**Background**

We stage water shows for aquariums, museums and trade fairs, and need a swimming robot fish: a large golden carp that visitors take for a live one from the tank's edge. Real carp of this size can't tour or follow an operator. Our first contract opens within the year, and we will take five fish a year. This is a premium product: looks and reliability come before price.

The maker is a small display-robotics workshop. It mills, turns, prints, casts, welds and routes wood in-house, and buys in sheet-metal work, mouldings, castings, coatings, circuit boards and catalogue parts.

**Goals**

- Swim like a carp at 0.3 m/s, and turn on the spot.
- Dive and climb at a pitch of at least 15°.
- Obey an operator at the tank's edge without a tether.
- Send back live pictures from the fish's view, with dissolved oxygen and depth.
- Run for one hour on a 12 V class supply, at 45 W average.
- Recharge within four hours without being opened.

**Constraints**

- Length at most 900 mm; mass out of the water at most 14 kg, so that one handler can carry it.
- Fresh water, down to 1.5 m; IP68.
- It must float up by itself if power fails, from any depth in the tank.
- Handlers will grab it by the tail: it must take 120 N upward at the tail's root.
- No open body joints and no cables in view.
- Staff must be able to adjust its buoyancy at the poolside without opening dry compartments.
- Battery and electronics must be reachable without cutting anything.

---

**What has to stay dry**

A carp that fits in 900 mm has a deep front half and a thin, moving rear half. I draw it 799 mm from lips to tail tip, 166 mm wide and 210 mm deep in the body. The first question is whether the moving half is dry.

A dry tail under a soft skin is tempting, because the tail motors could then be ordinary ones. But a soft skin passes the water's pressure to the air inside. At 1.5 m each litre of that air shrinks to 101/116 of its volume and loses about 130 g of lift. The fish should carry only some 60 g of spare lift, or it won't dive, so a dry tail would sink it just when power fails. I therefore flood everything behind a bulkhead 356 mm from the snout's datum. Five blocks of rigid closed-cell PVC foam give the lift there, and vents let air out and water in. The tail servos must be submersible, and the joint bearings are stainless and run wet.

The front is one rigid dry hull. Five fish a year don't pay for hull moulds, so I print it in ASA in three shells with 4.9 mm walls, joined by 12 mm laps in gap-filling epoxy and sealed with epoxy. I trust no seal to a printed face. The hatch O-ring bears on a milled aluminium ring potted in the rear shell. Its 3 mm cord lies in a 2.3 mm groove, a squeeze of 23 %. Water pressure pushes the bulkhead on to this seal. Belly and fin openings get turned stainless ports for the same reason.

**Swimming with two joints**

One joint would swing the tail as a stiff paddle, with no wave running along the body. A third joint, near x = 630, has only 42 mm of body width, about 36 mm inside the skin, and my servo cradle is 38 mm wide. So there are two: one at x = 440 with ±25°, one at x = 570 with ±35°. A thin spring-steel blade in the tail fin bends on its own.

With ±8° at the first joint and ±16° at the second, a quarter cycle later, the tip moves 347 × 0.139 = 48 mm and 217 × 0.28 = 61 mm. In quadrature that makes 78 mm each way. Fish swim well when frequency × full swing ÷ speed is about 0.3, so 0.3 m/s asks for about 0.6 Hz. Even at 1 Hz the tail root needs only 16 × 2π = 100°/s, and the servo gives 300°/s.

For torque at 1 Hz, the tip moves at 0.5 m/s. About 0.015 m² of tail fin then meets roughly 2.3 N, or 0.7 N m at the body joint. I estimate 1.6 N m to stretch the body skin at full bend. The two peak at different moments, and the servo is rated at 2 N m with 4.9 N m peak. At 2 Hz the water's share would be four times as large, so that is only for bursts.

Each servo turns an aluminium fork, but the fork runs on its own two 688 bearings, about 78 mm apart. The lift by the tail decides this: 120 N acts 179 mm behind the body joint, which is 21.5 N m, or 275 N on each bearing. A 688 bears 590 N. Rubber sleeves on steel pins stop the swing.

**Diving without a tank**

A ballast tank could sink the fish, but it doesn't pitch it, it needs another opening to the water, and it could be full when power fails. I slide a weight instead. A 1 kg brass slug moves 40 mm each way on two rods. I estimate the centre of gravity 11 mm below the centre of buoyancy in about 10.5 kg, so the tangent of the pitch is 1 × 40 / (10.5 × 11) = 0.35, or 19°. A Tr8x2 screw drives it; 450 rpm × 2 mm gives 15 mm/s. At 20° the slug pulls with 3.4 N against 45 N rated, and the fine screw holds it without a brake.

Steel plates low at both ends of the hull set the coarse balance. For the poolside there is a blind well in the belly with seven 48 × 2 mm discs. Swapping an acetal disc for a steel one adds 3.6 cm³ × 6.5 g/cm³, about 23 g, and no dry space is opened.

**Pectoral fins through the wall**

The fins turn ±90° and paddle in opposite directions to turn the fish on the spot. Their standard servos (0.5 N m rated, 1.5 N m peak) stay dry under the chassis, and each shaft passes a lip seal. The fins turn about their own length, so the water asks for little of that torque.

On land the fish may be set down on a fin. Its 118 N at the end of the fin's short steel core, 40 mm from the inner of two bearings 10 mm apart, puts 470 N on the outer one, within its 590 N; a drop could dent it. An Oldham coupler takes up the scatter of the bonded hull. Its slot opens toward the snout, so with level fins the works slide out and the shafts stay in the hull.

**Skin and fins**

The skins are pigmented silicone, 2.8 mm thick and 10 Shore A so that bending stays cheap; the separate fins are 50 Shore A so that they stand. Simple pressed moulds suit five sets a year. No skin seals anything. The body skin is bonded to the hull and the tail skin to the tail stock. Between the joints both end in beaded cuffs under one steel band, hidden by a lip.

**Power, signals and leads**

A 12.8 V, 4 Ah lithium iron phosphate pack holds 51 Wh, which is 1.1 hours at 45 W. Steering uses the 40 MHz band, because fresh water swallows 2.4 GHz within a short distance. The camera looks out through the mouth; oxygen and depth go to the operator as tones on the picture's sound channel. The charging socket sits in the belly.

Two leads leave the bulkhead through glands. The tail's lead crosses the body joint on its axis, below the lower bearing, slack between two rubber bushes, so bending hardly pulls it.

**Putting it together and opening it again**

The chassis, with the dry drives, battery, boards and camera on it, is screwed to the bulkhead, and the tail to the bulkhead's other side. This unit slides into the bonded hull. It stops 146 mm short, while the boards still stand outside, so that the belly's four leads can be plugged in. Then come twelve hatch screws, the two rear skins, band and fins. For service I set the pectoral fins level, unhook the band, roll the body skin forward, undo the twelve screws and draw the unit out, unplugging the belly's four leads on the way.

**Check against the brief**

- Length: met, 799 of 900 mm. Mass: met, 12 of 14 kg booked; I estimate 11.5 kg with the water held in the tail.
- 0.3 m/s and turning on the spot: to be tested. The servos have the speed.
- Pitch of 15°: 19° by estimate; to be tested afloat, since it hangs on those 11 mm; above 14 mm the ballast must go higher.
- One hour at 45 W on 12 V: met with a new pack, 1.1 hours; once the pack has lost an eighth of its capacity, it falls short. It must therefore be replaced before a full charge, measured at a steady 45 W, lasts less than an hour. The real average draw is to be measured.
- Recharging: met, 4 Ah at 1.5 A is 2.7 hours, about three with the taper, of four allowed, through the socket.
- 1.5 m and IP68: to be tested on every fish through the leak-test port, and IP68 also under water, for a time to be agreed with the buyer.
- Floating up: about 60 g to spare by estimate; to be set and tested in a tank. Three more steel discs take 69 g, so it must be retested after every swap.
- 120 N at the tail: bearings and screws hold it (two M4s at the bulkhead share 120 × 251 / 38 = 793 N and bear over 1,400 N each), the waist's screws only while they stay tight. But each fork has 0.3 mm of vertical play to its bearings. A weak retaining compound holds their inner rings, and if it slips, the servo's output carries the load until the play is used up. To be tested wet; if it slips, a shim must fill the play.
- Control, pictures, oxygen and depth through the water: range to be tested.
- Passing for a live carp: to be judged from the tank's edge on the first fish.
- No open joints or cables in view: met, hull and skins cover them all. Poolside buoyancy: met, by 23 g a disc from outside. Access without cutting: band, screws and plugs undo, but whether the body skin folds forward with the firm dorsal fin bonded on isn't shown; if a trial fails, the fin must be split there.

Some weak spots stay open. A narrow ring of the seal housing shows at each pectoral root, and the fin screws show when a fin stands on edge; both still need a gold coat. Bearings and servos in water will wear sooner than dry ones; an endurance run must set when to replace them. The joint screws clamp the printed waist without sleeves, so they need retightening at service. That isn't enough where a handler lifts 12 kg by the tail: before release, each of the waist's four screws must get a steel sleeve that carries its clamping force, as in the tail stock. The model still lacks these four sleeves. Out of the water the lips hide part of the camera's picture; the lens must be chosen so that they don't under water.

design.py (build123d, millimetres) builds the pieces and their assembly, and ends with product, the parts list, where each made piece names the folder of its shop programs. Its other words: bodies: what moves as one, the first standing still; joins: how the copies of a body hold; joints: a tree, each at 0 in the pose drawn; stops: copies that meet at the end of a range; couples: gears, screws, belts and cables; cables: drawn only; order: each copy with the way it comes from, and how far; show: about six seconds of the product at work; slings: cloth or cord fast to two bodies; yearly: how many are made in a year; spec: the ratings, loads, sizes and flows of such a product; drives: what moves each axis; balances: it walks, flies, swims or balances; unit: two parts of one bought reducer or screw. Part 1 of 4:

FILE: design.py
"""Robotic golden carp: a radio-controlled show fish with five motors under a gold silicone skin.

Pieces are laid out in the fish's own frame: x from the fold behind the lips to the tail, y to its right,
z up from its middle. AFLOAT turns that frame into the product's. 
The rigid hull is the only dry room. Behind its bulkhead the fish floods, so it displaces the same at every depth."""

import functools
import math
from bisect import bisect
from itertools import accumulate

from build123d import *


# ---------------------------------------------------------------- outer shape
LENGTH = 800
# x, half width, belly, back, height of the widest line, fullness above and below it (2 is an ellipse)
BODY = [
    (7, 25, -60, -10, -35, 2.3, 2.3),
    (12, 32, -65, -1, -32, 2.4, 2.4),
    (20, 39, -68, 9, -29, 2.5, 2.4),
    (34, 48, -70, 25, -24, 2.6, 2.4),
    (60, 59, -75, 46, -18, 2.6, 2.4),
    (100, 70, -83, 68, -15, 2.4, 2.4),
    (160, 79, -92, 89, -14, 2.1, 2.4),
    (220, 82, -98, 103, -12, 2.0, 2.4),
    (278, 83, -100, 110, -7, 2.0, 2.4),
    (360, 77, -94, 108, 0, 2.1, 2.3),
    (440, 64, -78, 97, 6, 2.1, 2.3),
    (510, 49, -60, 82, 10, 2.2, 2.3),
    (570, 36, -48, 68, 10, 2.3, 2.3),
    (630, 21, -38, 58, 10, 2.3, 2.3),
    (660, 10, -37, 57, 10, 2.3, 2.3),
    (686, 3, -39, 59, 10, 2.3, 2.3),
]
# The skins are 10 Shore A, so that a full bend of the body costs only 1.6 N m; the separate fins, the dorsal too, are 50 Shore A.
SKIN, BOND = 2.8, 0.1  # silicone wall and its glue line
# Both rear skins end on the waist in a cuff with a bead, and one steel band squeezes the two cuffs by a fifth and shuts their beads in a groove.
# A full bend pulls 0.25 N a mm; to draw a bead out under the band takes three times that. A lip of the body skin hides the band
CLAMP_X, CLAMP_WIDE, CLAMP_THICK, CLAMP_SQUEEZE, CLAMP_PLAY, CLAMP_LOCK = 486, 10, 0.6, 0.5, 0.5, (24, 2.4)  # the lock's length and height
SEAT_Z, SEAT_HALF_WIDE, SEAT_HALF_HIGH, SEAT_LONG = 11, 47, 66, 13  # an ellipse, so that the band presses on the flanks too
CUFF, CUFF_BEAD, RAMPS_X, LIP_ROOM = 2.5, 3, {-1: 470, 1: 498}, (4, 6)  # the lip's inside stands so far over the seat, at the flanks and at back and belly
SNOUT_X, WAIST_SEAM_X, TAIL_SEAM_X = 7, CLAMP_X + CLAMP_WIDE / 2 + CLAMP_PLAY, 660
GILL = [(104, 95), (112, 72), (127, 42), (142, 10), (147, -20), (143, -50), (138, -78), (137, -105)]  # x and z of the head's rear edge
BEAD_HIGH, BEAD_WIDE, BEAD_GRIP = 2, 4, 0.2  # inside the skins; each wall of its groove squeezes a bead by BEAD_GRIP
HEAD_BEAD_HIGH = 0.8  # no stroke pulls at the head's bead
HEAD_BEAD_X, HULL_BEAD_X, STOCK_BEAD_X = 103, 312, 619
BED_WIDE, BED_DEEP = 16, 0.5  # beds of silicone adhesive on primer, beside the beads on hull and stock; a full bend shears them with 0.03 MPa
# x, share of the way from back to belly, and diameter of the holes that let air out of the tail and water in
BODY_VENTS, TAIL_VENTS = [(371, 0.09, 3), (440, 0.055, 3), (440, 0.955, 8)], [(574, 0, 3), (598, 1, 8)]
SCALE_RISE = 0.7
BODY_SCALES, TAIL_SCALES = 14, 11  # scales in one row from back to belly
LIP_X, LIP_Z, LIP_RING, LIP_ROUND, LIP_DEEP, LIP_FLATTEN = -1, -42, 25, 11.5, 11, 0.72
MOUTH_WIDE, MOUTH_HIGH = 28, 20.5
BARBELS = [((1, 30, -46), (4, 51, -58)), ((15, 24, -52), (22, 45, -61))]  # root and tip
NOSTRIL_AT, NOSTRIL_D, NOSTRIL_DEEP = (38, 14), 7, 2  # x and z
NOSE_RIDGE = [((34, 7), 2.4), ((15, -10), 3)]  # x and z of its ends, and how deep its middle lies
NOSTRIL_FLAP_AT, NOSTRIL_FLAP_R = (37, 22), 3.5
UPPER_BARBEL = ((11, 20, -13), (12, 36, -29))  # root and tip
CHEEK_CREASE, CREASE_R = [((20, -35), -0.3), ((31, -31), 0.7), ((45, -24), 0.9), ((61, -18), 0.9), ((80, -16), 0.6), ((95, -18), -0.3)], 2.5  # x and z, depth
EYE_AT, EYE_D, EYE_RISE = (64, 11), 18, 4
EYE_CUP_D, EYE_CUP_SUNK, EYE_CUP_HIGH, EYE_CUP_FLOOR, EYE_CUP_CHAMFER = 23, 5.5, 7, 2, 1
FIN_WEB, FLUTE_R, FLUTE_DEEP = 4, 7, 0.6  # flutes leave the fins' rays standing between them
DORSAL = [(283, 107), (306, 141), (330, 166), (346, 171), (388, 161), (435, 162), (480, 159), (511, 143), (528, 113), (528, 90), (518, 84), (500, 87), (484, 90)]
DORSAL_RAYS, DORSAL_PITCH, DORSAL_RAKE = 22, 10.5, 56
DORSAL_SPINE = [(286, 107, 4.5), (296, 124, 4), (308, 141, 3.5), (319, 154, 3), (331, 164, 2.3)]  # x, z and half thickness of its first ray
DORSAL_FOOT = [(279, 4, 4), (313, 7, 12), (347, 7, 13), (381, 7, 13), (415, 7, 13), (449, 7, 12), (483, 5, 9)]  # x, half width, height over the back
DORSAL_SEAT = 0.5  # the skin's flat land under the fin stands so far over the back
ANAL = [(516, -57), (531, -80), (553, -98), (572, -95), (586, -74), (584, -56), (570, -47)]
TAIL_LOBE = [(660, 47), (701, 60), (747, 75), (779, 80), (787, 73), (774, 48), (753, 20), (745, 0)]  # x, height over the middle
TAIL_RAYS = 14
# distance along the shaft, leading and trailing edge from the shaft, thickness
PECTORAL = [(73, -10, 10, 13), (76, -14, 12, 13), (80, -23, 16, 11.5), (85, -28, 21, 10), (94, -27, 27, 8.5), (110, -22, 35, 7),
            (130, -12, 42, 6), (150, 4, 46, 4.5), (164, 21, 47, 3.5), (172, 34, 46, 2.8), (175, 41, 45, 2)]
PECTORAL_RAYS = [(-14, (148, 8)), (-7, (163, 26)), (0, (168, 39)), (6, (150, 41)), (12, (128, 37))]  # root and tip
PECTORAL_SPINE = [(86, -25, 3.6), (98, -24, 3.4), (114, -18, 3.1), (130, -10, 2.8), (146, 2, 2.4), (160, 17, 2), (171, 34, 1.2)]  # s, aft and half thickness of its first ray
PELVIC_AT, PELVIC_DROOP = (340, -56), 8
PELVIC = [(-12, 0), (-2, 11), (15, 23), (34, 39), (48, 49), (56, 44), (62, 26), (60, 6), (48, -1), (30, 1), (12, 0)]  # aft, outward
PELVIC_RAYS = 5
PELVIC_BOSS, PELVIC_PROUD = (30, 9), 6  # the fleshy root, which is part of the skin
PELVIC_TENON, PELVIC_FLOOR = 24, 1.5  # the fin is bonded in a blind socket of that root and moves with the skin

# ---------------------------------------------------------------- hull
HULL_FRONT_X, HOLD_FRONT_X, HULL_END_X, HULL_WALL = 16, 50, 356, 5
SHELL_SEAMS_X, LAP_LONG, LAP_LAND = (150, 252), 12, 1.5
EPOXY_GAP = 0.2  # laps and hatch ring are abraded and bedded in thickened, gap-filling epoxy, with a fillet inside
RING_COLLAR, RING_SUMP, FLANGE_LONG = 2, 1, 20  # the hatch seal bears on a faced aluminium ring; spare epoxy gathers in the sump ahead of it
RING_THICK, SHELL_END_X = RING_COLLAR + LAP_LONG, HULL_END_X - RING_COLLAR
RING_LINE, FLANGE_LINE, SCREW_LINE, SEAL_LINE, HATCH_LINE = 6.3, 9, 10.5, 16.2, 20  # depths under the outer surface at the hull's end
HATCH_SCREWS, SEAL_CORD, SEAL_GROOVE_WIDE, SEAL_GROOVE_DEEP = 12, 3, 4.2, 2.3
BULKHEAD_THICK, SPIGOT_HIGH, SPIGOT_PLAY = 12, 3, 0.15
SPIGOT_X, BULKHEAD_END_X = HULL_END_X - SPIGOT_HIGH, HULL_END_X + BULKHEAD_THICK
GLANDS = [(-36, 42), (36, 42)]  # y, z
GLAND_SEAL_D, GLAND_SEAL, GLAND_SEAL_SQUEEZED = 16, 1.5, 1.2
ACCESS_WIDE = 10  # flutes along keel and floats, for the hatch screws and their key
LENS_Z, WINDOW_D, WINDOW_THICK, LENS_D, LENS_GAP = LIP_Z, 30, 3, 14, 1.5  # the lens lies on the mouth's axis
PORTS_X = (86, 120, 166, 204)  # leak-test plug (the camera passes over it), oxygen probe, pressure sensor, charging socket
PORT_D, PORT_RIM_D, PORT_RIM, PORT_LONG, PORT_SUNK, PORT_HEAD_D = 18, 22, 2, 11, 6, 18
PORT_THREAD, PORT_SEAL_D, PORT_SEAL_DEEP = 12, 16, 1.15  # M12 x 1.5 with a 12 x 1.5 O-ring
LUGS, LUG_UNDER, LUG_D, LUG_BORE, LUG_LONG = [(228, 0.86), (280, 0.57), (324, 0.26)], 12, 13, 7.5, 6  # x and share; they lead the belly's leads up to the hatch
BIGHT_Z = 88
# A blind well under the centre of buoyancy sets the lift from outside: a steel disc in place of an acetal blank adds 23 g.
WELL_X, WELL_Z, WELL_D, WELL_TOP, WELL_BOSS, WELL_MOUTH_D = 282, -80.5, 49, -68, 59, 28  # the skin's hole stretches over the discs
TRIM_DISC_D, TRIM_DISC_THICK, TRIM_DISCS, TRIM_BLANKS = 48, 2, 3, 4

# ---------------------------------------------------------------- chassis and what it carries
CHASSIS_TOP, CHASSIS_THICK = -20, 6
CHASSIS_UNDER = CHASSIS_TOP - CHASSIS_THICK
TONGUE_X, TONGUE_HALF = 34, 18
CHASSIS = [(TONGUE_X, 14), (TONGUE_X + 4, TONGUE_HALF), (52, TONGUE_HALF), (52, 34), (212, 34), (212, 50), (SPIGOT_X - 0.2, 50)]
CAMERA_SIDE, CAMERA_LONG, CAMERA_SCREWS, CAMERA_THREAD, CAMERA_SPACER_D = 22, 24, [(43, -6), (43, 6)], 6, 8
CAMERA_TOP = LENS_Z + CAMERA_SIDE / 2
FOOT_DEEP, FOOT_WIDE, FOOT_HIGH = 17, 80, 19
FOOT_X, FOOT_Z = SPIGOT_X - FOOT_DEEP / 2, CHASSIS_TOP + FOOT_HIGH / 2
FOOT_DOWN_Y, FOOT_AFT_Y = (-33, 0, 33), (-22, 22)
CELL_D, BATTERY_X, BATTERY_LONG, PAD_LONG, PAD_THICK, PAD_SQUEEZED = 18.5, 214, 136, 96, 6, 4
BATTERY_STOP, BATTERY_STOP_LONG = (BATTERY_X - 3.2, 0), 15  # a standoff ahead of the pack; a bumper lies behind it
STRAPS_X, STRAP_WIDE, STRAP_THICK, STRAP_BEND, STRAP_SCREW_Y, STRAP_HALF = (244, 306), 16, 1, 1.5, 44, 49.5
# Fixed ballast lies low at both ends of the hull. With it the fish floats level with its slug centred, and has 60 g of lift to spare in 10.5 kg.
BALLAST, BALLAST_THICK, BALLAST_PLATES, BALLAST_SCREWS = [(86, 36), (126, 36), (126, 23), (141, 23)], 6, 3, [(104, -22), (104, 22)]
KEEL_TOP, KEEL_WIDE, KEEL_THICK, KEEL_PLATES, KEEL_HOLE_D, KEEL_SCREWS = -47, 80, 3, 6, 4.8, [(-24, -54), (24, -54)]
KEEL_END_X = BULKHEAD_END_X + KEEL_PLATES * KEEL_THICK
TIE_X, TIE_SCREW_Y, TIE_REACH, TIE_BORE, TIE_WALL, TIE_WIDE = 132, 29, 10.5, 6.4, 0.8, 10  # P-clips that keep the leads clear of the slug
TIE_RISE = TIE_BORE / 2 - TIE_WALL
BOARD_X, BOARD_LONG, BOARD_THICK, POWER_WIDE, CONTROL_WIDE = 266, 108, 1.6, 84, 66
BOARD_CORNER = 3
BOARD_HOLES = [(x, y) for x in (-46, 46) for y in (-28, 28)]
TALL_POST, TALL_STUD, LONG_POST, LONG_STUD = 50, 6, 25, 10  # hexagon standoffs
STANDOFF_THREAD = 9.5
POWER_Z = CHASSIS_TOP + TALL_POST
CONTROL_Z = POWER_Z + BOARD_THICK + LONG_POST
# middle of each keyed socket, from the middle of its board
POWER_SOCKETS = {"battery": (-47, -12), "charge": (-2, 36), "left fin": (-30, -36), "right fin": (-30, 36),
                 "bend": (28, 36), "tail": (28, -36), "reed": (49, 12), "link": (0, -36)}
CONTROL_SOCKETS = {"rear limit": (-33, -28), "strip": (-20, -28), "link": (0, -28), "motor": (31, -28),
                   "front limit": (-33, 28), "oxygen": (-16, 28), "pressure": (1, 28), "leak": (18, 28),
                   "receiver": (49, -15), "sender": (49, 0), "camera": (49, 15)}
# taped units: height of the middle, then depth, width and height
RECEIVER, SENDER, REED_SWITCH = (19, 14, 44, 26), (50, 10, 36, 24), (75, 6, 28, 8)  # on the bulkhead's inner face
LEAK_PROBE, LEAK_X = (-88, 2, 20, 6), WELL_X - WELL_BOSS / 2  # on the well's front, at the bottom of the bilge

# ---------------------------------------------------------------- weight shifter
TRIM_X, TRIM_Z, TRIM_TRAVEL, TRIM_LEAD = 130, 5, 40, 2
SLUG_LONG, SLUG_WIDE, SLUG_HIGH, SLUG_CORNER = 46, 62, 46, 8
NUT_FLANGE_D, NUT_FLANGE, NUT_BODY_D, NUT_LONG, NUT_PCD, NUT_SUNK = 22, 3.5, 10.2, 15, 16, 7  # Tr8x2 flange nut
NUT_POCKET_D, NUT_BORE_D = 23, 10.4
NUT_SCREWS = [(NUT_PCD / 2 * math.cos(a), NUT_PCD / 2 * math.sin(a)) for a in map(math.radians, range(45, 360, 90))]
ROD_D, ROD_Y, ROD_SUNK, SLUG_BORE_D, SPINDLE_END_D, SPINDLE_PLAY = 6, 21, 6, 6.03, 6, 0.3
BLOCK_GAP = SLUG_LONG / 2 + TRIM_TRAVEL + 3  # from the middle of the travel to each end block
BLOCK_THICK, BLOCK_WIDE, BLOCK_OVER, BLOCK_CORNER, BLOCK_SCREW_Y, BLOCK_PIN_Y = 10, 56, 12, 3, 20, 9
BLOCK_LIP_D = 11
BLOCK_THREAD, SWITCH_THREAD, FOOT_THREAD, NUT_THREAD, WIPER_THREAD = 7.5, 5, 7, 7.5, 10  # depths
BLOCK_UNDER = TRIM_Z - CHASSIS_TOP
BLOCKS_X = (TRIM_X - BLOCK_GAP - BLOCK_THICK / 2, TRIM_X + BLOCK_GAP + BLOCK_THICK / 2)
SWITCH_SCREWS, SWITCH_HIGH, BUMPER_Z = (9, 15), 6, -17.5
COUPLING_X, COUPLING_D, COUPLING_LONG = 207, 16, 18
SET_SCREWS = [(212, 2.5), (221.5, 1.5)]  # x, and the height of the flat that each bears on
MOUNT_X, MOUNT_THICK, MOUNT_WIDE, MOUNT_OVER, MOUNT_SCREW_Y = 227, 6, 30, 13, 10
MOTOR_D, MOTOR_LONG, MOTOR_SHAFT, MOTOR_BOSS_D, MOTOR_SCREW_Y = 25, 52, 15, 7, 8.5  # 25 mm gearmotor, M3 holes at 17
STRIP_LONG, STRIP_WIDE, STRIP_THICK, STRIP_LEAD_X = 124, 14, 0.5, 74

# ---------------------------------------------------------------- pectoral drives (s runs along the shaft)
FIN_X, FIN_Z, FIN_DROOP, FIN_RANGE = 180, -37, 12, 90
RIGHT_FIN_POSE = 55
SMALL_LONG, SMALL_WIDE, SMALL_OFFSET, SMALL_HOLES = 40, 20, 10, (48, 10)  # standard servo
SMALL_FOOT_S, SMALL_EAR_S, SMALL_EAR, SMALL_TOP_S, SMALL_DISC_S = 2.6, 29.6, 2.5, 37.6, 44.1
POSTS_X = [FIN_X - SMALL_OFFSET + way * SMALL_HOLES[0] / 2 for way in (-1, 1)]
POST_THICK, POST_HIGH, POST_SCREW_Y, POST_ARCH, POST_BRIDGE, EAR_THREAD = 6, 28, 15, 21, 7, 6.5
# The plays of chassis, shells and port add up to 1.2 across a shaft and 0.9 along it; the coupling has more room than that each way.
COUPLER_FLOAT, COUPLER_END_PLAY = 1.5, 1.2
COUPLER_D, COUPLER_THICK, COUPLER_SCREW_R, SMALL_DISC_D, TANG, TANG_LEAD_IN = 24, 4.6, 8, 22, 4, 0.5
SLOT_WIDE, TANG_SLOT_END, TANG_SLOT_MOUTH = 4.1, 4.6, (-6, 4)  # the mouth flares from this x, by so much a side
PEG_D, PEG_LONG, PEG_HEAD, PEG_RECESS = 4, 3, (6, 1.2), (6.4, 1.8)  # shoulder screws in the servo's disc; their heads lie sunk in the coupler
HOUSING_S, HOUSING_D, HOUSING_LIP, HOUSING_LIP_D = 52.5, 20, 1, 11.2  # the shaft's clip is wider than the lip, so a pull can't draw the bearings out
HOUSING_FLANGE_S, HOUSING_FLANGE, HOUSING_FLANGE_D, HOUSING_PCD = 64.5, 4, 39, 31
HOUSING_FACE_S = HOUSING_FLANGE_S + HOUSING_FLANGE
HOUSING_SCREWS = [(HOUSING_PCD / 2 * math.cos(a), HOUSING_PCD / 2 * math.sin(a)) for a in map(math.radians, (0, 120, 240))]
BOSS_S, BOSS_D, BOSS_BORE_D = 51, 47, 30  # the hull's seat for a fin port
FIN_PORT_LONG, FIN_PORT_BORE_D, FIN_PORT_THREAD, HOUSING_SEAL_D, HOUSING_SEAL_DEEP = 11, 20.1, 6.8, 25.4, 1.5  # for a 20 x 2 O-ring
LIP_SEAL_D, LIP_SEAL_WIDE, HOUSING_NOSE_D = 18, 4, 22  # shaft seal 10 x 18 x 4
JOURNAL_D, TRACK_D = 8, 10
BEARING_GAP, BEARING_SPACER_D, BEARING_SPACER_BORE = 5, 15.9, 13.5  # the fish's weight on a fin's core gives 470 N on a 688, which bears 590
SHAFT_START_S, TANG_END_S = SMALL_DISC_S + COUPLER_END_PLAY, SMALL_DISC_S + COUPLER_THICK + COUPLER_END_PLAY
SHOULDER_S, TONGUE_S, SHAFT_END_S = 68.5, 72.5, 93
HOUSING_NOSE_S = SHOULDER_S + LIP_SEAL_WIDE
CLIP_S, CLIP_GROOVE_D, CLIP_GROOVE, SPACER_LONG = 51.2, 6, 0.8, 1.5
TONGUE_THICK, TONGUE_SCREWS_S, TONGUE_HOLE_D = 4, (81, 89), 3.2
CORE_THICK, CORE = 4, [(75, 7), (84, 13), (96, 15), (96, -15), (84, -15), (75, -7)]  # s, aft; it is short, so that a knock bends the fin and not its shaft
PATCH_THICK, PATCH_HOLE_D = 3, HOUSING_NOSE_D + 0.4

# ---------------------------------------------------------------- body and tail joints (x and z from the joint's middle)
BEND_X, TAIL_X, SPINE_Z, BEND_RANGE, TAIL_RANGE = 440, 570, 10, 25, 35
BIG_LONG, BIG_WIDE, BIG_OFFSET, BIG_HOLES = 65, 30, 17, (75, 17)  # large servo
BIG_FOOT, BIG_EAR_Z, BIG_EAR, BIG_TOP, DISC_D, DISC_SCREW_R = -27, 7, 4, 21, 28, 10.5
BIG_SCREWS = [(-BIG_OFFSET + i * BIG_HOLES[0] / 2, k * BIG_HOLES[1] / 2) for i in (-1, 1) for k in (-1, 1)]
DISC_SCREWS = [(DISC_SCREW_R, 0), (0, DISC_SCREW_R), (-DISC_SCREW_R, 0), (0, -DISC_SCREW_R)]
CRADLE_BASE, CRADLE_POST, CRADLE_WIDE, DECK_THICK, DECK_END, DECK_CORNER = BULKHEAD_END_X - BEND_X, 12, 38, 12, 26, 7
FORK_GAP, FORK_ARM, FORK_WIDE, FORK_WEB_X, FORK_WEB, FORK_INSIDE_R = 29, 6, 30, 34, 10, 6.5
FORK_TOP, FORK_END = FORK_GAP + FORK_ARM, FORK_WEB_X + FORK_WEB
HORN_R, HORN_ANGLE, HUB_R, BUFFER_X, BUFFER_HIGH = 18.5, 52, 10.5, -18, 7
STOP_D, STOP_TIGHT, BEND_BUFFER_D, TAIL_BUFFER_D = 6, 5.97, 14, 8  # sleeves on steel pins meet the horns 4 degrees past each range
STUB_D, STUB_PRESS_D, STUB_SLIDE_D, STUB_COLLAR_D, STUB_COLLAR = 8, 8.04, 7.98, 10, 1.2
FORK_PLAY = 0.3  # up and down between the bearings, so that the servo's disc sets the fork's height
PLATE_Z, PLATE_THICK, PLATE_ROOT, PLATE_NOSE_R, PLATE_LIP_D = FORK_TOP + STUB_COLLAR + FORK_PLAY, 7, 36, 12, 13.5
PLATE_SCREWS, PLATE_PINS = ([(CRADLE_BASE + CRADLE_POST / 2, side * y) for side in (-1, 1)] for y in (6, 14))
POST_THREAD, KEY_HOLE_D = 10.2, 7.6  # the servo's screws go in last, through plate and fork, once the bearings have centred it
LEAD_NOTCH_X, LEAD_NOTCH_D = -52, 8  # the servo's lead and grommet pass the deck here
LINK_SCREWS = [(y, z) for y in (-9, 9) for z in (-19, 19)]  # one pattern at every face between links
LINK_PINS = [(0, -19), (0, 19)]
PIN_D, PIN_LONG, PIN_TIGHT, PIN_EASY = 3, 10, 2.98, 3.02  # dowels are pressed into one piece and slide in the other
# In chassis, waist and tail stock one dowel of a pair locates in a round hole; the other only clocks, in a slot that points at that hole
PIN_SLOT_LONG, PIN_SLOT_WIDE, PIN_PRINTED = 4.5, 3.05, 3.2
WAIST_X, WAIST_WEB_X, WAIST_END_X, WAIST_PLAY = 471, BEND_X + FORK_END, TAIL_X + CRADLE_BASE, 1
# The tail's lead crosses the body joint on its axis, well under the lower bearing. A rubber bush grips it on each side, and between them it hangs free and slack.
CROSSING_Z, CROSSING_SAG, LEAD_D, BUSH_D, BUSH_LONG = -43, 4, 3, 8, 8
WAIST_OUTLET, WAIST_DUCT = (-23, -31), 6  # behind its bush the lead climbs through a duct in the waist, to this y and z
FLOAT_THICK, FLOAT_PLAY, FLOAT_CORNER = 25, 0.5, 5.2
FLOAT_GAP, FLOAT_ROOF = 1.5, 16  # from a joint's axis to the ridge of a float, and the slope that leaves room to bend
FLOAT_POST_Y, FLOAT_POST, FLOAT_POST_HOLE, FLOAT_SCREW_HOLE = 27.5, 40, 6.6, 8
FLOAT_WASHER, FLOAT_WASHER_THICK = (24, 9), 2  # each bears on 160 mm2 of foam, which takes 320 N
BUSHES_X = (BULKHEAD_END_X + FLOAT_POST - BUSH_LONG, WAIST_X)
# ways through the floats: y and z of the middle, width, height
JOINT_WAY, CROSSING_WAY, DECK_WAY = (0, SPINE_Z, 40, 90), (0, CROSSING_Z + 2, 20, 26), (0, 15, 56, 24)
GLAND_WAY, LEAD_WAY, KEEL_WAY = (0, 26, 82, 44), (0, -20, 50, 72), (0, KEEL_TOP - 27, 150, 56)
TAIL_LEAD_WAY, WASHER_WAY = (-20, -20, 16, 29), (0, SPINE_Z, 2 * FLOAT_POST_Y + FLOAT_WASHER[1] + 1, FLOAT_WASHER[0] + 2)
# front, rear, which end is a ridge (1 aft, -1 fore), ways
FLOATS = {"First float": (BULKHEAD_END_X, BULKHEAD_END_X + FLOAT_THICK, 0, [JOINT_WAY, GLAND_WAY, LEAD_WAY, KEEL_WAY]),
          "Second float": (BULKHEAD_END_X + FLOAT_THICK, BEND_X - FLOAT_GAP, 1, [JOINT_WAY]),
          "Waist float": (BEND_X + FLOAT_GAP, WAIST_X, -1, [JOINT_WAY, CROSSING_WAY, DECK_WAY]),
          "Third float": (WAIST_END_X, WAIST_END_X + FLOAT_THICK, 0, [JOINT_WAY, TAIL_LEAD_WAY]),
          "Fourth float": (WAIST_END_X + FLOAT_THICK, TAIL_X - FLOAT_GAP, 1, [JOINT_WAY])}
FLOAT_POCKETS = {"Second float": [WASHER_WAY, CROSSING_WAY], "Fourth float": [WASHER_WAY]}  # ways from the rear that end level with the posts
STOCK_X, STOCK_FLANGE, STOCK_SLOT, CHEEK_X = TAIL_X + FORK_END, 10, 9.6, 634
SLEEVE_D, SLEEVE_BORE, BLADE_SLEEVE = 6, 4.3, 7  # steel sleeves in stock and cheek carry the screws' preload, so that the plastic doesn't creep
BLADE_THICK, BLADE_SCREW_X, BLADE_SCREW_Z = 0.6, 645, (-10, 10)  # 190 MPa at its root at the servo's rated torque, 470 at the peak
BLADE = [(CHEEK_X + 1, 38), (664, 38), (700, 50), (784, 77), (765, 48), (735, 0)]  # x, height over the middle
BLADE_SEAT_Y, BLADE_INSERT_Y, PLUG_D, PLUG_THICK = BLADE_THICK / 2 + BLADE_SLEEVE, -BLADE_THICK / 2, 7.5, 3

# ---------------------------------------------------------------- standard sizes
CLEARANCE = {2: 2.4, 3: 3.4, 4: 4.5}
PITCH = {2: 0.4, 3: 0.5, 4: 0.7, 12: 1.5}
CAP_HEAD = {2: (3.8, 2), 3: (5.5, 3), 4: (7, 4)}
HEX_KEY = {2: 1.5, 3: 2.5, 4: 3}
SUNK_HEAD = {3: 6.72, 4: 8.96}
WASHER = {4: (9, 0.8, 4.3)}  # ISO 7089: outside, thickness, bore
COUNTERBORE_D, COUNTERBORE_DEEP = 8, 4  # for M4
B686, B688 = (6, 8.2, 13, 5), (8, 10.6, 16, 5)  # bore, inner ring, outside, width
SMALL_SEAT_D, JOINT_SEAT_D = B686[2] - 0.01, B688[2] - 0.01  # N7 seats for 686 and 688 bearings
LEAD_IN = 0.4
OUTPUT_SUNK, OUTPUT_COLLAR = 5, 2

SIDES = (-1, 1)
UP, DOWN = (Align.CENTER, Align.CENTER, Align.MIN), (Align.CENTER, Align.CENTER, Align.MAX)
AFT, FORE, RIGHT, LEFT, ABOVE, BELOW = (1, 0, 0), (-1, 0, 0), (0, 1, 0), (0, -1, 0), (0, 0, 1), (0, 0, -1)


# ================================================================ the fish's surface
STATIONS = [r[0] for r in BODY]
RATES = [[(v - u) / (b[0] - a[0]) for u, v in zip(a, b)] for a, b in zip(BODY, BODY[1:])]
SLOPES = [RATES[0], *([2 * p * q / (p + q) if p * q > 0 else 0 for p, q in zip(a, b)] for a, b in zip(RATES, RATES[1:])), RATES[-1]]


def row(x):
    """The body's sizes at x, on smooth curves through its rows."""
    k = min(max(bisect(STATIONS, x) - 1, 0), len(BODY) - 2)
    step = STATIONS[k + 1] - STATIONS[k]
    t = (x - STATIONS[k]) / step
    return [(1 + 2 * t) * (1 - t) ** 2 * a + t * (1 - t) ** 2 * step * p + t * t * (3 - 2 * t) * b + t * t * (t - 1) * step * q
            for a, b, p, q in zip(BODY[k], BODY[k + 1], SLOPES[k], SLOPES[k + 1])][1:]


@functools.cache
def flank(x, under=0):
    """Points (y, z) down the right flank at x, so far under the surface, and the length run up to each."""
    sizes = row(x)
    leans = [math.hypot(1, (b - a) / 4) for a, b in zip(row(x - 2), row(x + 2))]
    half, belly, back = (size - way * under * lean for size, lean, way in zip(sizes, leans, (1, -1, 1)))
    widest, above, below = sizes[3:]
    points = []
    for k in range(241):
        s, c = math.sin(k * math.pi / 240), math.cos(k * math.pi / 240)
        n, high = (above, back - widest) if c > 0 else (below, widest - belly)
        r = (abs(s) ** n + abs(c) ** n) ** (-1 / n)
        points.append((half * r * s, widest + high * r * c))
    return points, [0, *accumulate(map(math.dist, points, points[1:]))]


def spot(x, share, under=0):
    """The point on the right flank at x; share runs from 0 on the back to 1 on the belly."""
    points, run = flank(x, under)
    k = min(max(bisect(run, share * run[-1]) - 1, 0), len(run) - 2)
    t = (share * run[-1] - run[k]) / (run[k + 1] - run[k])
    return Vector(x, *(a + (b - a) * t for a, b in zip(points[k], points[k + 1])))


def touching(x, share):
    """The plane that touches the right flank at a spot; its z points out of the fish."""
    aft, down = spot(x + 1, share) - spot(x - 1, share), spot(x, share + 0.005) - spot(x, share - 0.005)
    return Plane(spot(x, share), x_dir=aft, z_dir=aft.cross(down))


def on_skin(x, z):
    points, run = flank(x)
    return touching(x, run[min(range(len(points)), key=lambda k: abs(points[k][1] - z))] / run[-1])


def on_belly(x):
    aft = Vector(2, 0, row(x + 1)[1] - row(x - 1)[1])
    return Plane((x, 0, row(x)[1]), x_dir=aft, z_dir=aft.cross(Vector(LEFT)))


def opposite(plane):
    """The same place on the fish's other side."""
    flip = lambda v: Vector(v.X, -v.Y, v.Z)
    return Plane(flip(plane.origin), x_dir=flip(plane.x_dir), z_dir=flip(plane.z_dir))


def section(x, under=0, half=False):
    step = flank(x, under)[1][-1] / 16
    side = Edge.make_spline([spot(x, k / 16, under) for k in range(17)], [Vector(0, step, 0), Vector(0, -step, 0)],
                            parameters=list(range(17)), scale=False)
    return Wire([side, Edge.make_line(side @ 1, side @ 0) if half else side.mirror(Plane.XZ)])


def trunk(x0, x1, under=0, half=False):
    """The body between x0 and x1, so far under the surface; half gives the right half."""
    a, b = math.sqrt(x0), math.sqrt(x1)
    count = max(4, round((b - a) / 0.45))
    return Solid.make_loft([section((a + (b - a) * k / count) ** 2, under, half) for k in range(count + 1)])


def oval(x, under, grow=0):
    """The section at x as a sketch of tangent arcs, y to the right and z up: the outline of a plate."""
    arcs = []
    for k in range(12):
        ends = [spot(x, (k + t) / 12, under) for t in (0, 1)]
        ways = [(spot(x, min((k + t) / 12 + 0.004, 1), under) - spot(x, max((k + t) / 12 - 0.004, 0), under)) for t in (0, 1)]
        (a, b), (u, v) = ([Vector(p.Y, p.Z) for p in pair] for pair in (ends, ways))
        u, v = Vector(1, 0) if k == 0 else u.normalized(), Vector(-1, 0) if k == 11 else v.normalized()
        a, b = a + Vector(-u.Y, u.X) * grow, b + Vector(-v.Y, v.X) * grow
        corner = a + u * ((b - a).cross(v).Z / u.cross(v).Z)
        sides = (b - corner).length, (a - corner).length, (b - a).length
        knee = (a * sides[0] + b * sides[1] + corner * sides[2]) / sum(sides)
        arcs += [Edge.make_tangent_arc(a, u, knee), Edge.make_tangent_arc(b, -v, knee)]
    face = Face(Wire(arcs + [arc.mirror(Plane.YZ) for arc in arcs]))
    return face if face.normal_at().Z > 0 else -face


def girdle(x, wide, floor):
    """A ring round the body at x, whose inside lies at floor under the surface."""
    outer, inner = (Solid.make_loft([section(x + way * (wide / 2 + more), under) for way in SIDES], True) for under, more in ((1, 0), (floor, 1)))
    return outer - inner


def bead(x, groove=False):
    """The ring at x that a skin's bead takes out of its core, or the groove for it."""
    return girdle(x, BEAD_WIDE - 2 * BEAD_GRIP * groove, SKIN + (HEAD_BEAD_HIGH if x == HEAD_BEAD_X else BEAD_HIGH) + BOND * groove)


def glue_bed(x):
    return girdle(x, BED_WIDE, SKIN + BED_DEEP)


def seat_section(x, wider=0, higher=0):
    side = Edge.make_ellipse(SEAT_HALF_HIGH + higher, SEAT_HALF_WIDE + wider, Plane((x, 0, SEAT_Z), x_dir=ABOVE, z_dir=FORE), 0, 180)
    return Wire([side, side.mirror(Plane.XZ)])


def seat(x0, x1, wider=0, higher=0):
    """The skin clamp's seat from x0 to x1, grown by so much a side."""
    return Solid.extrude(Face(seat_section(x0, wider, higher)), (x1 - x0, 0, 0))


def hem(way, past):
    """What the skin ahead of the clamp (way -1) or behind it (1) takes out of its core: ramp, cuff and bead, which runs so far past the clamp's middle."""
    start, foot, end = RAMPS_X[way], CLAMP_X + way * SEAT_LONG / 2, CLAMP_X - way * past
    with BuildPart() as ring:
        with Locations(((start + end) / 2, 0, 0)):
            Box(abs(end - start), LENGTH, LENGTH)
        add(Solid.make_loft([section(start, 1), seat_section(foot)], True), mode=Mode.SUBTRACT)
        add(seat(foot, CLAMP_X + way * CUFF_BEAD), mode=Mode.SUBTRACT)
        add(seat(foot, end, -CUFF_BEAD, -CUFF_BEAD), mode=Mode.SUBTRACT)
    return ring.part


def gill_x(z):
    """Where the smooth head ends, at that height."""
    (x0, z0), (x1, z1) = next((pair for pair in zip(GILL, GILL[1:]) if z >= pair[1][1]), GILL[-2:])
    return x0 + (x1 - x0) * (z - z0) / (z1 - z0)


def scales(x0, x1, count, bare=()):
    """Staggered rows of scales on the right flank, each sunk in front and raised at its round rear edge."""
    width = lambda x: 0.47 * flank(x)[1][-1] / count
    starts = [x0]
    while starts[-1] < x1:
        starts.append(starts[-1] + 1.04 * width(starts[-1]))
    starts = [x0 + 0.3 + (x - x0) * (x1 - x0 - 0.4) / (starts[-1] - x0) for x in starts]
    made = []
    for n, (x, after) in enumerate(zip(starts, starts[1:])):
        for k in range(count - 1):
            share, half = (k + 0.5 * (n % 2)) / count, 0.46 / count
            tip, low = spot(after - 0.5, share), spot(x, share + half)
            high = spot(x, share - half) if share else Vector(low.X, -low.Y, low.Z)
            if x < max(gill_x(high.Z), gill_x(low.Z)) + 2 or any(((low + high + tip) / 3 - centre).length < reach for centre, reach in bare):
                continue
            out = (tip - high).cross(low - high).normalized()
            high, low, tip = high - out * 0.15, low - out * 0.15, tip + out * SCALE_RISE
            one = Solid.extrude(Face(Wire([Edge.make_three_point_arc(high, tip, low), Edge.make_line(low, high)])), out * -1.6)
            made.append(one if share else one.split(Plane.ZX))
    return made


def ray(root, tip, thick, thin):
    """A tapered rod: a fin ray or a barbel."""
    root, tip = Vector(root), Vector(tip)
    way = (tip - root).normalized()
    seam = Vector(LEFT) - way * way.dot(Vector(LEFT))
    return Solid.make_cone(thick, thin, (tip - root).length, Plane(root, x_dir=seam, z_dir=way))


def flutes(start, angle, long, spread=1):
    """The two cutters for one flute in a fin that lies about the XY plane; spread widens it toward the edge."""
    way = Vector(1, 0).rotate(Axis.Z, angle)
    ends = [Vector(start) + way * run + Vector(0, 0, FIN_WEB / 2 + k * (FLUTE_R - FLUTE_DEEP)) for run, k in ((0, 1), (long, spread))]
    plane = Plane(ends[0], x_dir=(ends[1] - ends[0]).cross(Vector(ABOVE)), z_dir=ends[1] - ends[0])
    one = Solid.make_cylinder(FLUTE_R, long, plane) if spread == 1 else Solid.make_cone(FLUTE_R, FLUTE_R * spread, (ends[1] - ends[0]).length, plane)
    return [one, one.mirror(Plane.XY)]


def fin_web(edge, inner, cutters):
    """A fluted plate: a smooth free edge, closed through the inner corners."""
    with BuildPart() as web:
        with BuildSketch():
            with BuildLine():
                Spline(*edge)
                Polyline(edge[-1], *inner, edge[0])
            make_face()
        extrude(amount=FIN_WEB / 2, both=True)
        for pair in cutters:
            add(pair, mode=Mode.SUBTRACT)
    return web.part


def both_sides(half):
    return half.fuse(half.mirror(Plane.XZ), glue=True)


# ================================================================ places
def facing(origin, way, across=None):
    """A place whose z points that way."""
    across = across or (RIGHT if abs(way[0]) > 0.9 else AFT)
    return Plane(origin, x_dir=across, z_dir=way).location


def shaft_plane(side):
    """z runs out along a pectoral shaft and x aft; side is 1 on the right and -1 on the left."""
    droop = math.radians(FIN_DROOP)
    return Plane((FIN_X, 0, FIN_Z), x_dir=AFT, z_dir=(0, side * math.cos(droop), -math.sin(droop)))


def pelvic_plane(side):
    """x runs aft and y out along a pelvic fin."""
    droop, root = math.radians(PELVIC_DROOP), on_skin(*PELVIC_AT).origin
    outward = Vector(0, side * math.cos(droop), -math.sin(droop))
    return Plane((root.X, side * root.Y, root.Z), x_dir=AFT, z_dir=Vector(AFT).cross(outward))


EYES = [opposite(on_skin(*EYE_AT)), on_skin(*EYE_AT)]
PORTS = [on_belly(x) for x in PORTS_X]
LUG_CENTRES = [spot(x, share, LUG_UNDER) for x, share in LUGS]
WELL = facing((WELL_X, 0, WELL_Z), BELOW)
HATCH_HOLES = [(side * round(p.Y, 1), round(p.Z, 1)) for side in SIDES
               for p in (spot(HULL_END_X, (k + 0.5) * 2 / HATCH_SCREWS, SCREW_LINE) for k in range(HATCH_SCREWS // 2))]
BLADE_SEATS = [facing((BLADE_SCREW_X, BLADE_SEAT_Y, SPINE_Z + z), RIGHT) for z in BLADE_SCREW_Z]
ACROSS = lambda x: Plane((x, 0, 0), x_dir=RIGHT, z_dir=AFT)


# ================================================================ features, cut downward from the current locations
def bore(d, deep):
    Cylinder(d / 2, deep, align=DOWN, mode=Mode.SUBTRACT)


def tap_drill(size):
    return round(size - PITCH[size], 2)


def tapped(size, deep):
    """A blind thread, drilled three pitches deeper."""
    bore(size, deep)
    bore(tap_drill(size), deep + 3 * PITCH[size])


def countersunk(size, deep):
    bore(CLEARANCE[size], deep)
    Cone(0, SUNK_HEAD[size] / 2, SUNK_HEAD[size] / 2, align=DOWN, mode=Mode.SUBTRACT)


def counterbored(deep):
    bore(CLEARANCE[4], deep)
    bore(COUNTERBORE_D, COUNTERBORE_DEEP)


def lead_in(d):
    Cone(d / 2 - 0.2, d / 2 + LEAD_IN, LEAD_IN + 0.2, align=DOWN, mode=Mode.SUBTRACT)


def lathe_section(profile):
    """A list of (radius, z) as a sketch to revolve about z."""
    with BuildSketch(Plane.XZ) as half:
        Polygon(*profile, align=None)
    return half.sketch


def mirrored(points):
    """A whole outline from the half on one side of the x axis."""
    return [*points, *((x, -y) for x, y in reversed(points) if y)]


# ================================================================ skins and fins
def pelvic_boss():
    """The root of a pelvic fin, drawn in the fin's own plane."""
    with BuildPart() as boss:
        with BuildSketch(Plane.XZ):
            SlotOverall(*PELVIC_BOSS)
        extrude(amount=PELVIC_PROUD, both=True)
    return boss.part


def pelvic_tenon(play=0):
    with BuildPart() as tenon:
        with BuildSketch(Plane.XZ.offset(play - PELVIC_FLOOR)):
            RectangleRounded(PELVIC_TENON + 2 * play, FIN_WEB + 2 * play, 1)
        extrude(amount=-PELVIC_PROUD)
    return tenon.part


def dorsal_foot():
    """The dorsal fin's flared root; the skin has its lowest part, and the fin the rest."""
    with BuildPart() as foot:
        for x, half, high in DORSAL_FOOT:
            with BuildSketch(ACROSS(x)):
                with Locations((0, row(x)[2])):
                    Polygon((half, -2), (half, 1.5), (1, high), (-1, high), (-half, 1.5), (-half, -2), align=None)
        loft()
    return foot.part


def under_dorsal(play=0):
    """All that lies under the seat of the dorsal fin."""
    seat = [(x, row(x)[2] + DORSAL_SEAT + play) for x in range(DORSAL_FOOT[0][0] - 10, DORSAL_FOOT[-1][0] + 10, 20)]
    with BuildPart() as region:
        with BuildSketch(Plane.XZ):
            with BuildLine():
                Spline(*seat)
                Polyline(seat[-1], (seat[-1][0], 0), (seat[0][0], 0), seat[0])
            make_face()
        extrude(amount=20, both=True)
    return region.part


def vent_holes(vents):
    for x, share, d in vents:
        with Locations(touching(x, share).offset(2)):
            bore(d, SKIN + 3)


def head_region():
    with BuildPart() as region:
        with BuildSketch(Plane.XZ):
            with BuildLine():
                Spline(*GILL)
                Polyline(GILL[-1], (-10, GILL[-1][1]), (-10, GILL[0][1]), GILL[0])
            make_face()
        extrude(amount=100, both=True)
    return region.part


def lip_line(inset=3):
    """An oval just inside the lips' crest."""
    with BuildSketch() as line:
        Ellipse(LIP_RING - inset, (LIP_RING - inset) * LIP_FLATTEN)
    return line.sketch


@functools.cache
def head_skin_outside():
    """The right half of the head as a solid, with its openings sunk in."""
    with BuildPart() as head:
        add(trunk(SNOUT_X, max(GILL)[0] + 5, half=True))
        add(head_region(), mode=Mode.INTERSECT)
        lips = Torus(LIP_RING, LIP_ROUND, rotation=(0, 90, 0), mode=Mode.PRIVATE).transform_geometry(
            Matrix([[LIP_DEEP / LIP_ROUND, 0, 0, LIP_X], [0, 1, 0, 0], [0, 0, LIP_FLATTEN, LIP_Z], [0, 0, 0, 1]]))
        throat = extrude(ACROSS(LIP_X + 1) * Pos(0, LIP_Z) * lip_line(), SNOUT_X + 1 - LIP_X, mode=Mode.PRIVATE)
        add([solid.split(Plane.ZX) for solid in (lips, throat)])
        add([ray(root, tip, 2.6, 1) for root, tip in BARBELS])
        add(ray(*UPPER_BARBEL, 2, 1))
        with Locations(on_skin(*EYE_AT).offset(-6.6)):  # the swelling round the eye
            Torus(EYE_CUP_D / 2 + 0.5, 8)
        with Locations(on_skin(*NOSTRIL_AT).offset(-3.4)):
            Torus(NOSTRIL_D / 2 + 2, 5)
        with Locations(on_skin(*NOSTRIL_FLAP_AT).offset(-0.5)):
            Sphere(NOSTRIL_FLAP_R)
        add(ray(*(on_skin(*at).offset(-sunk).origin for at, sunk in NOSE_RIDGE), 4, 3))
        crease = Edge.make_spline([on_skin(*at).offset(CREASE_R - deep).origin for at, deep in CHEEK_CREASE])
        with BuildSketch(Plane(crease @ 0, x_dir=(crease % 0).cross(Vector(BELOW)), z_dir=crease % 0)):
            Circle(CREASE_R)
        sweep(path=crease, mode=Mode.SUBTRACT)
        with Locations(on_skin(*NOSTRIL_AT).offset(4)):
            bore(NOSTRIL_D, 4 + NOSTRIL_DEEP)
        with BuildSketch(ACROSS(HULL_FRONT_X + 1)):
            with Locations((0, LIP_Z)):
                Ellipse(MOUTH_WIDE / 2, MOUTH_HIGH / 2)
        extrude(amount=LIP_X - LIP_DEEP - HULL_FRONT_X, mode=Mode.SUBTRACT)
        with Locations(EYES[1].offset(6)):
            bore(EYE_CUP_D + 2 * BOND, 14)
        with Locations(*(port.offset(3) for port in PORTS[:2])):
            bore(PORT_HEAD_D + 2, 9)
    return head.part


def clamp_room():
    """All that the body skin's lip covers, outside its own cuff; it runs out aft."""
    root = CLAMP_X - CLAMP_WIDE / 2 - CLAMP_PLAY
    return seat(root, WAIST_SEAM_X + 20, *LIP_ROOM) - seat(root - 1, CLAMP_X, CUFF, CUFF)


@functools.cache
def body_skin_outside():
    """The right half of the scaled body as a solid, with the seats of the dorsal and pelvic fins, and the clamp's room between cuff and lip."""
    bare = [(spot(x, 0), 13) for x in range(DORSAL_FOOT[0][0] + 3, CLAMP_X, 3)] + [(pelvic_plane(1).origin + Vector(x, 0, 0), 15) for x in (-8, 8)]
    bare += [(shaft_plane(1).offset(74).origin, HOUSING_FLANGE_D / 2 + 10), *((spot(x, share), d / 2 + 6) for x, share, d in BODY_VENTS)]
    with BuildPart() as middle:
        add(trunk(GILL[0][0] - 4, WAIST_SEAM_X, half=True))
        add(head_region(), mode=Mode.SUBTRACT)
        add(clamp_room(), mode=Mode.SUBTRACT)
        add((dorsal_foot() & under_dorsal()).split(Plane.ZX))
        add(pelvic_plane(1) * pelvic_boss())
        add(pelvic_plane(1) * pelvic_tenon(BOND), mode=Mode.SUBTRACT)
        vent_holes(BODY_VENTS)
        with Locations(on_belly(WELL_X).offset(3)):
            bore(WELL_MOUTH_D, 9)
        with Locations(shaft_plane(1).offset(90)):
            bore(HOUSING_FLANGE_D + 1, 90 - BOSS_S)
        with Locations(*(port.offset(3) for port in PORTS[2:])):
            bore(PORT_HEAD_D + 2, 9)
        add(scales(GILL[1][0] + 3, WAIST_SEAM_X, BODY_SCALES, bare))
    return middle.part


@functools.cache
def tail_skin_outside():
    """The right half of the tail's wrist as a solid, with its cuff and the anal fin."""
    anal = fin_web(ANAL, [(ANAL[-1][0], -30), (ANAL[0][0], -30)], [flutes((ANAL[0][0] - 6 + k * DORSAL_PITCH, -40), 2 * k - 54, 80) for k in range(6)])
    with BuildPart() as wrist:
        add(trunk(WAIST_SEAM_X, TAIL_SEAM_X, half=True))
        add(seat(CLAMP_X, WAIST_SEAM_X + 1, CUFF, CUFF).split(Plane.ZX))
        add((Plane.XZ * anal).split(Plane.ZX))
        vent_holes(TAIL_VENTS)
        add(scales(WAIST_SEAM_X, BLADE_SCREW_X - 6, TAIL_SCALES, [(spot(x, 0), 4) for x in range(TAIL_X, TAIL_SEAM_X, 2)]))
    return wrist.part


def skin_room(x0, x1, bead_x, way=0):
    """What a skin covers, less its bead and, on that side of the clamp, its hem; it runs out past each open end."""
    room = trunk(x0, x1, SKIN) - bead(bead_x)
    return room - hem(way, 25) if way else room


HEAD_ROOM = (HULL_FRONT_X, max(GILL)[0] + 25, HEAD_BEAD_X)
BODY_ROOM = (GILL[0][0] - 15, CLAMP_X + 20, HULL_BEAD_X, -1)


def tail_room():
    """It flares at its end, which breaks the skin's sharp inner edge."""
    flare = Solid.make_loft([section(TAIL_SEAM_X - 2, SKIN + LEAD_IN), section(TAIL_SEAM_X + 3, SKIN - 4 * LEAD_IN)], True)
    return skin_room(CLAMP_X - 20, TAIL_SEAM_X + 2, STOCK_BEAD_X, 1) + flare


def blade_screw_holes():
    with BuildPart() as holes:
        with Locations(*BLADE_SEATS):
            Cylinder(PLUG_D / 2 + BOND, 14, align=UP)
    return holes.part


def make_head_skin():
    with BuildPart() as skin:
        add(both_sides(head_skin_outside() - skin_room(*HEAD_ROOM)), clean=False)
    return skin.part


def make_body_skin():
    with BuildPart() as skin:
        add(both_sides(body_skin_outside() - skin_room(*BODY_ROOM)), clean=False)
    return skin.part


def make_tail_skin():
    with BuildPart() as skin:
        add(both_sides(tail_skin_outside() - tail_room()), clean=False)
        add(blade_screw_holes(), mode=Mode.SUBTRACT)
    return skin.part


def blade_outline():
    with BuildSketch() as outline:
        Polygon(*reversed(mirrored(BLADE)), align=None)
        fillet(outline.vertices(), 3)
        with Locations(*((BLADE_SCREW_X, z) for z in BLADE_SCREW_Z)):
            Circle(CLEARANCE[4] / 2, mode=Mode.SUBTRACT)
    return outline.sketch


def make_tail_blade():
    with BuildPart() as blade:
        extrude(blade_outline(), BLADE_THICK)
    return blade.part


IN_TAIL_FIN = Plane((0, BLADE_THICK / 2, SPINE_Z), x_dir=AFT, z_dir=LEFT).location

@functools.cache
def tail_fin_outside():
    edge = mirrored([(TAIL_SEAM_X + 2, TAIL_LOBE[0][1] - 3), *TAIL_LOBE[1:]])
    fan = [k - (TAIL_RAYS - 1) / 2 for k in range(TAIL_RAYS)]
    web = fin_web(edge, [], [flutes((TAIL_SEAM_X + 8, 6.6 * k), 2.2 * k, 150, 1.6) for k in fan])
    with BuildPart() as fin:
        add(trunk(TAIL_SEAM_X, STATIONS[-1]))
        add(Pos(0, 0, SPINE_Z) * (Plane.XZ * web))
    return fin.part


def make_tail_fin():
    with BuildPart() as fin:
        add(tail_fin_outside())
        add(IN_TAIL_FIN * make_tail_blade(), mode=Mode.SUBTRACT)
    return fin.part


CORE_Y = TONGUE_THICK / 2  # the core lies on the shaft's upper flat


def core_outline():
    with BuildSketch() as outline:
        Polygon(*reversed(CORE), align=None)
        fillet(outline.vertices(), 3)
    return outline.sketch


def make_fin_core():
    with BuildPart() as core:
        extrude(core_outline(), CORE_THICK)
        with Locations(*((s, 0, CORE_THICK) for s in TONGUE_SCREWS_S)):
            bore(3, CORE_THICK)
    return core.part


def core_in_fin(side):
    return Plane((0, CORE_Y if side < 0 else -CORE_Y - CORE_THICK, 0), x_dir=ABOVE, z_dir=RIGHT).location


@functools.cache
def pectoral_outside():
    """The left pectoral about its shaft, which runs along z; y is up. The shaft's tongue lies in a pocket underneath."""
    middle = CORE_Y + CORE_THICK / 2
    with BuildPart() as fin:
        for s, leading, trailing, thick in PECTORAL:
            with BuildSketch(Plane.XY.offset(s)):
                with Locations(((leading + trailing) / 2, middle)):
                    Ellipse((trailing - leading) / 2, thick / 2)
        loft()
        for s, aft, half in PECTORAL_SPINE:
            with BuildSketch(Plane.XY.offset(s)):
                with Locations((aft, middle)):
                    Ellipse(1.25 * half, half)
        loft()
        add([ray((root, middle, SHAFT_END_S + 3), (aft, middle, s), 3.4, 2.1) for root, (s, aft) in PECTORAL_RAYS])
        with Locations((0, CORE_Y, TONGUE_S - 1)):
            Box(TRACK_D + 0.4, 10, SHAFT_END_S - TONGUE_S + 1.3, align=(Align.CENTER, Align.MAX, Align.MIN), mode=Mode.SUBTRACT)
    return fin.part


def make_left_pectoral():
    with BuildPart() as fin:
        add(pectoral_outside())
        extrude(core_in_fin(-1) * core_outline(), CORE_THICK, mode=Mode.SUBTRACT)
    return fin.part


def make_right_pectoral():
    with BuildPart() as fin:
        mirror(make_left_pectoral(), about=Plane.XZ)
    return fin.part


def make_pelvic_fin():
    with BuildPart() as fin:
        add(fin_web(PELVIC, [], [flutes((-4 + 9 * k, 2), 41 - 5 * k, 80, 1.3) for k in range(PELVIC_RAYS)]))
        Box(PELVIC_BOSS[0] + 2 * BOND, 2 * (PELVIC_PROUD + BOND), PELVIC_BOSS[1], mode=Mode.SUBTRACT)
        add(pelvic_tenon())
    return fin.part


def make_dorsal_fin():
    """Firm silicone on a wide foot, so that it stands out of the water."""
    web = fin_web(DORSAL, [(DORSAL[-1][0], 60), (DORSAL[0][0], 60)],
                  [flutes((DORSAL[0][0] - 13 + k * DORSAL_PITCH, 75), DORSAL_RAKE, 130) for k in range(DORSAL_RAYS + 2)])
    with BuildPart() as fin:
        add(Plane.XZ * web)
        for x, z, half in DORSAL_SPINE:
            with BuildSketch(Plane.XY.offset(z)):
                with Locations((x, 0)):
                    Ellipse(1.25 * half, half)
        loft()
        add(dorsal_foot())
        add(under_dorsal(BOND), mode=Mode.SUBTRACT)
    return fin.part


def make_eye_cup():
    """Holds the eye; it is glued into the hull, through a hole in the skin."""
    r, top = EYE_CUP_D / 2, EYE_CUP_HIGH
    with BuildPart() as cup:
        revolve(lathe_section([(0, 0), (r, 0), (r, top - EYE_CUP_CHAMFER), (r - EYE_CUP_CHAMFER, top), (EYE_D / 2 + LEAD_IN, top), (EYE_D / 2, top - LEAD_IN),
                               (EYE_D / 2, EYE_CUP_FLOOR), (0, EYE_CUP_FLOOR)]), Axis.Z)
    return cup.part


EYE_R, EYE_SIDE = EYE_D / 2 - 0.05, EYE_CUP_HIGH - EYE_CUP_FLOOR - 0.5
EYE_DOME_R = (EYE_R ** 2 + EYE_RISE ** 2) / (2 * EYE_RISE)


def make_eye():
    with BuildPart() as eye:
        with BuildSketch(Plane.XZ):
            with BuildLine():
                Polyline((0, EYE_SIDE + EYE_RISE), (0, 0), (EYE_R, 0), (EYE_R, EYE_SIDE))
                RadiusArc((EYE_R, EYE_SIDE), (0, EYE_SIDE + EYE_RISE), -EYE_DOME_R)
            make_face()
        revolve(axis=Axis.Z)
    return eye.part


def disc(d, thick, hole=0):
    with BuildPart() as part:
        Cylinder(d / 2, thick, align=UP)
        if hole:
            Hole(hole / 2)
    return part.part


def make_fin_patch():
    return disc(HOUSING_FLANGE_D, PATCH_THICK, PATCH_HOLE_D)


def make_screw_plug():
    return disc(PLUG_D, PLUG_THICK)


def make_trim_disc():
    return disc(TRIM_DISC_D, TRIM_DISC_THICK, CLEARANCE[4])


def make_trim_blank():
    return disc(TRIM_DISC_D, TRIM_DISC_THICK, CLEARANCE[4])


def make_window():
    return disc(WINDOW_D, WINDOW_THICK)


# ================================================================ hull and bulkhead
def bead_frame():
    """A ring inside the hull that keeps the wall whole behind the groove of the body skin's bead."""
    wall = SKIN + HULL_WALL
    steps = [(-BEAD_WIDE - 5, wall - 2), (-BEAD_WIDE, wall + BEAD_HIGH), (BEAD_WIDE, wall + BEAD_HIGH), (BEAD_WIDE + 5, wall - 2)]
    outer = Solid.make_loft([section(HULL_BEAD_X + way * (BEAD_WIDE + 4), SKIN) for way in SIDES], True)
    return outer - Solid.make_loft([section(HULL_BEAD_X + x, under) for x, under in steps], True)
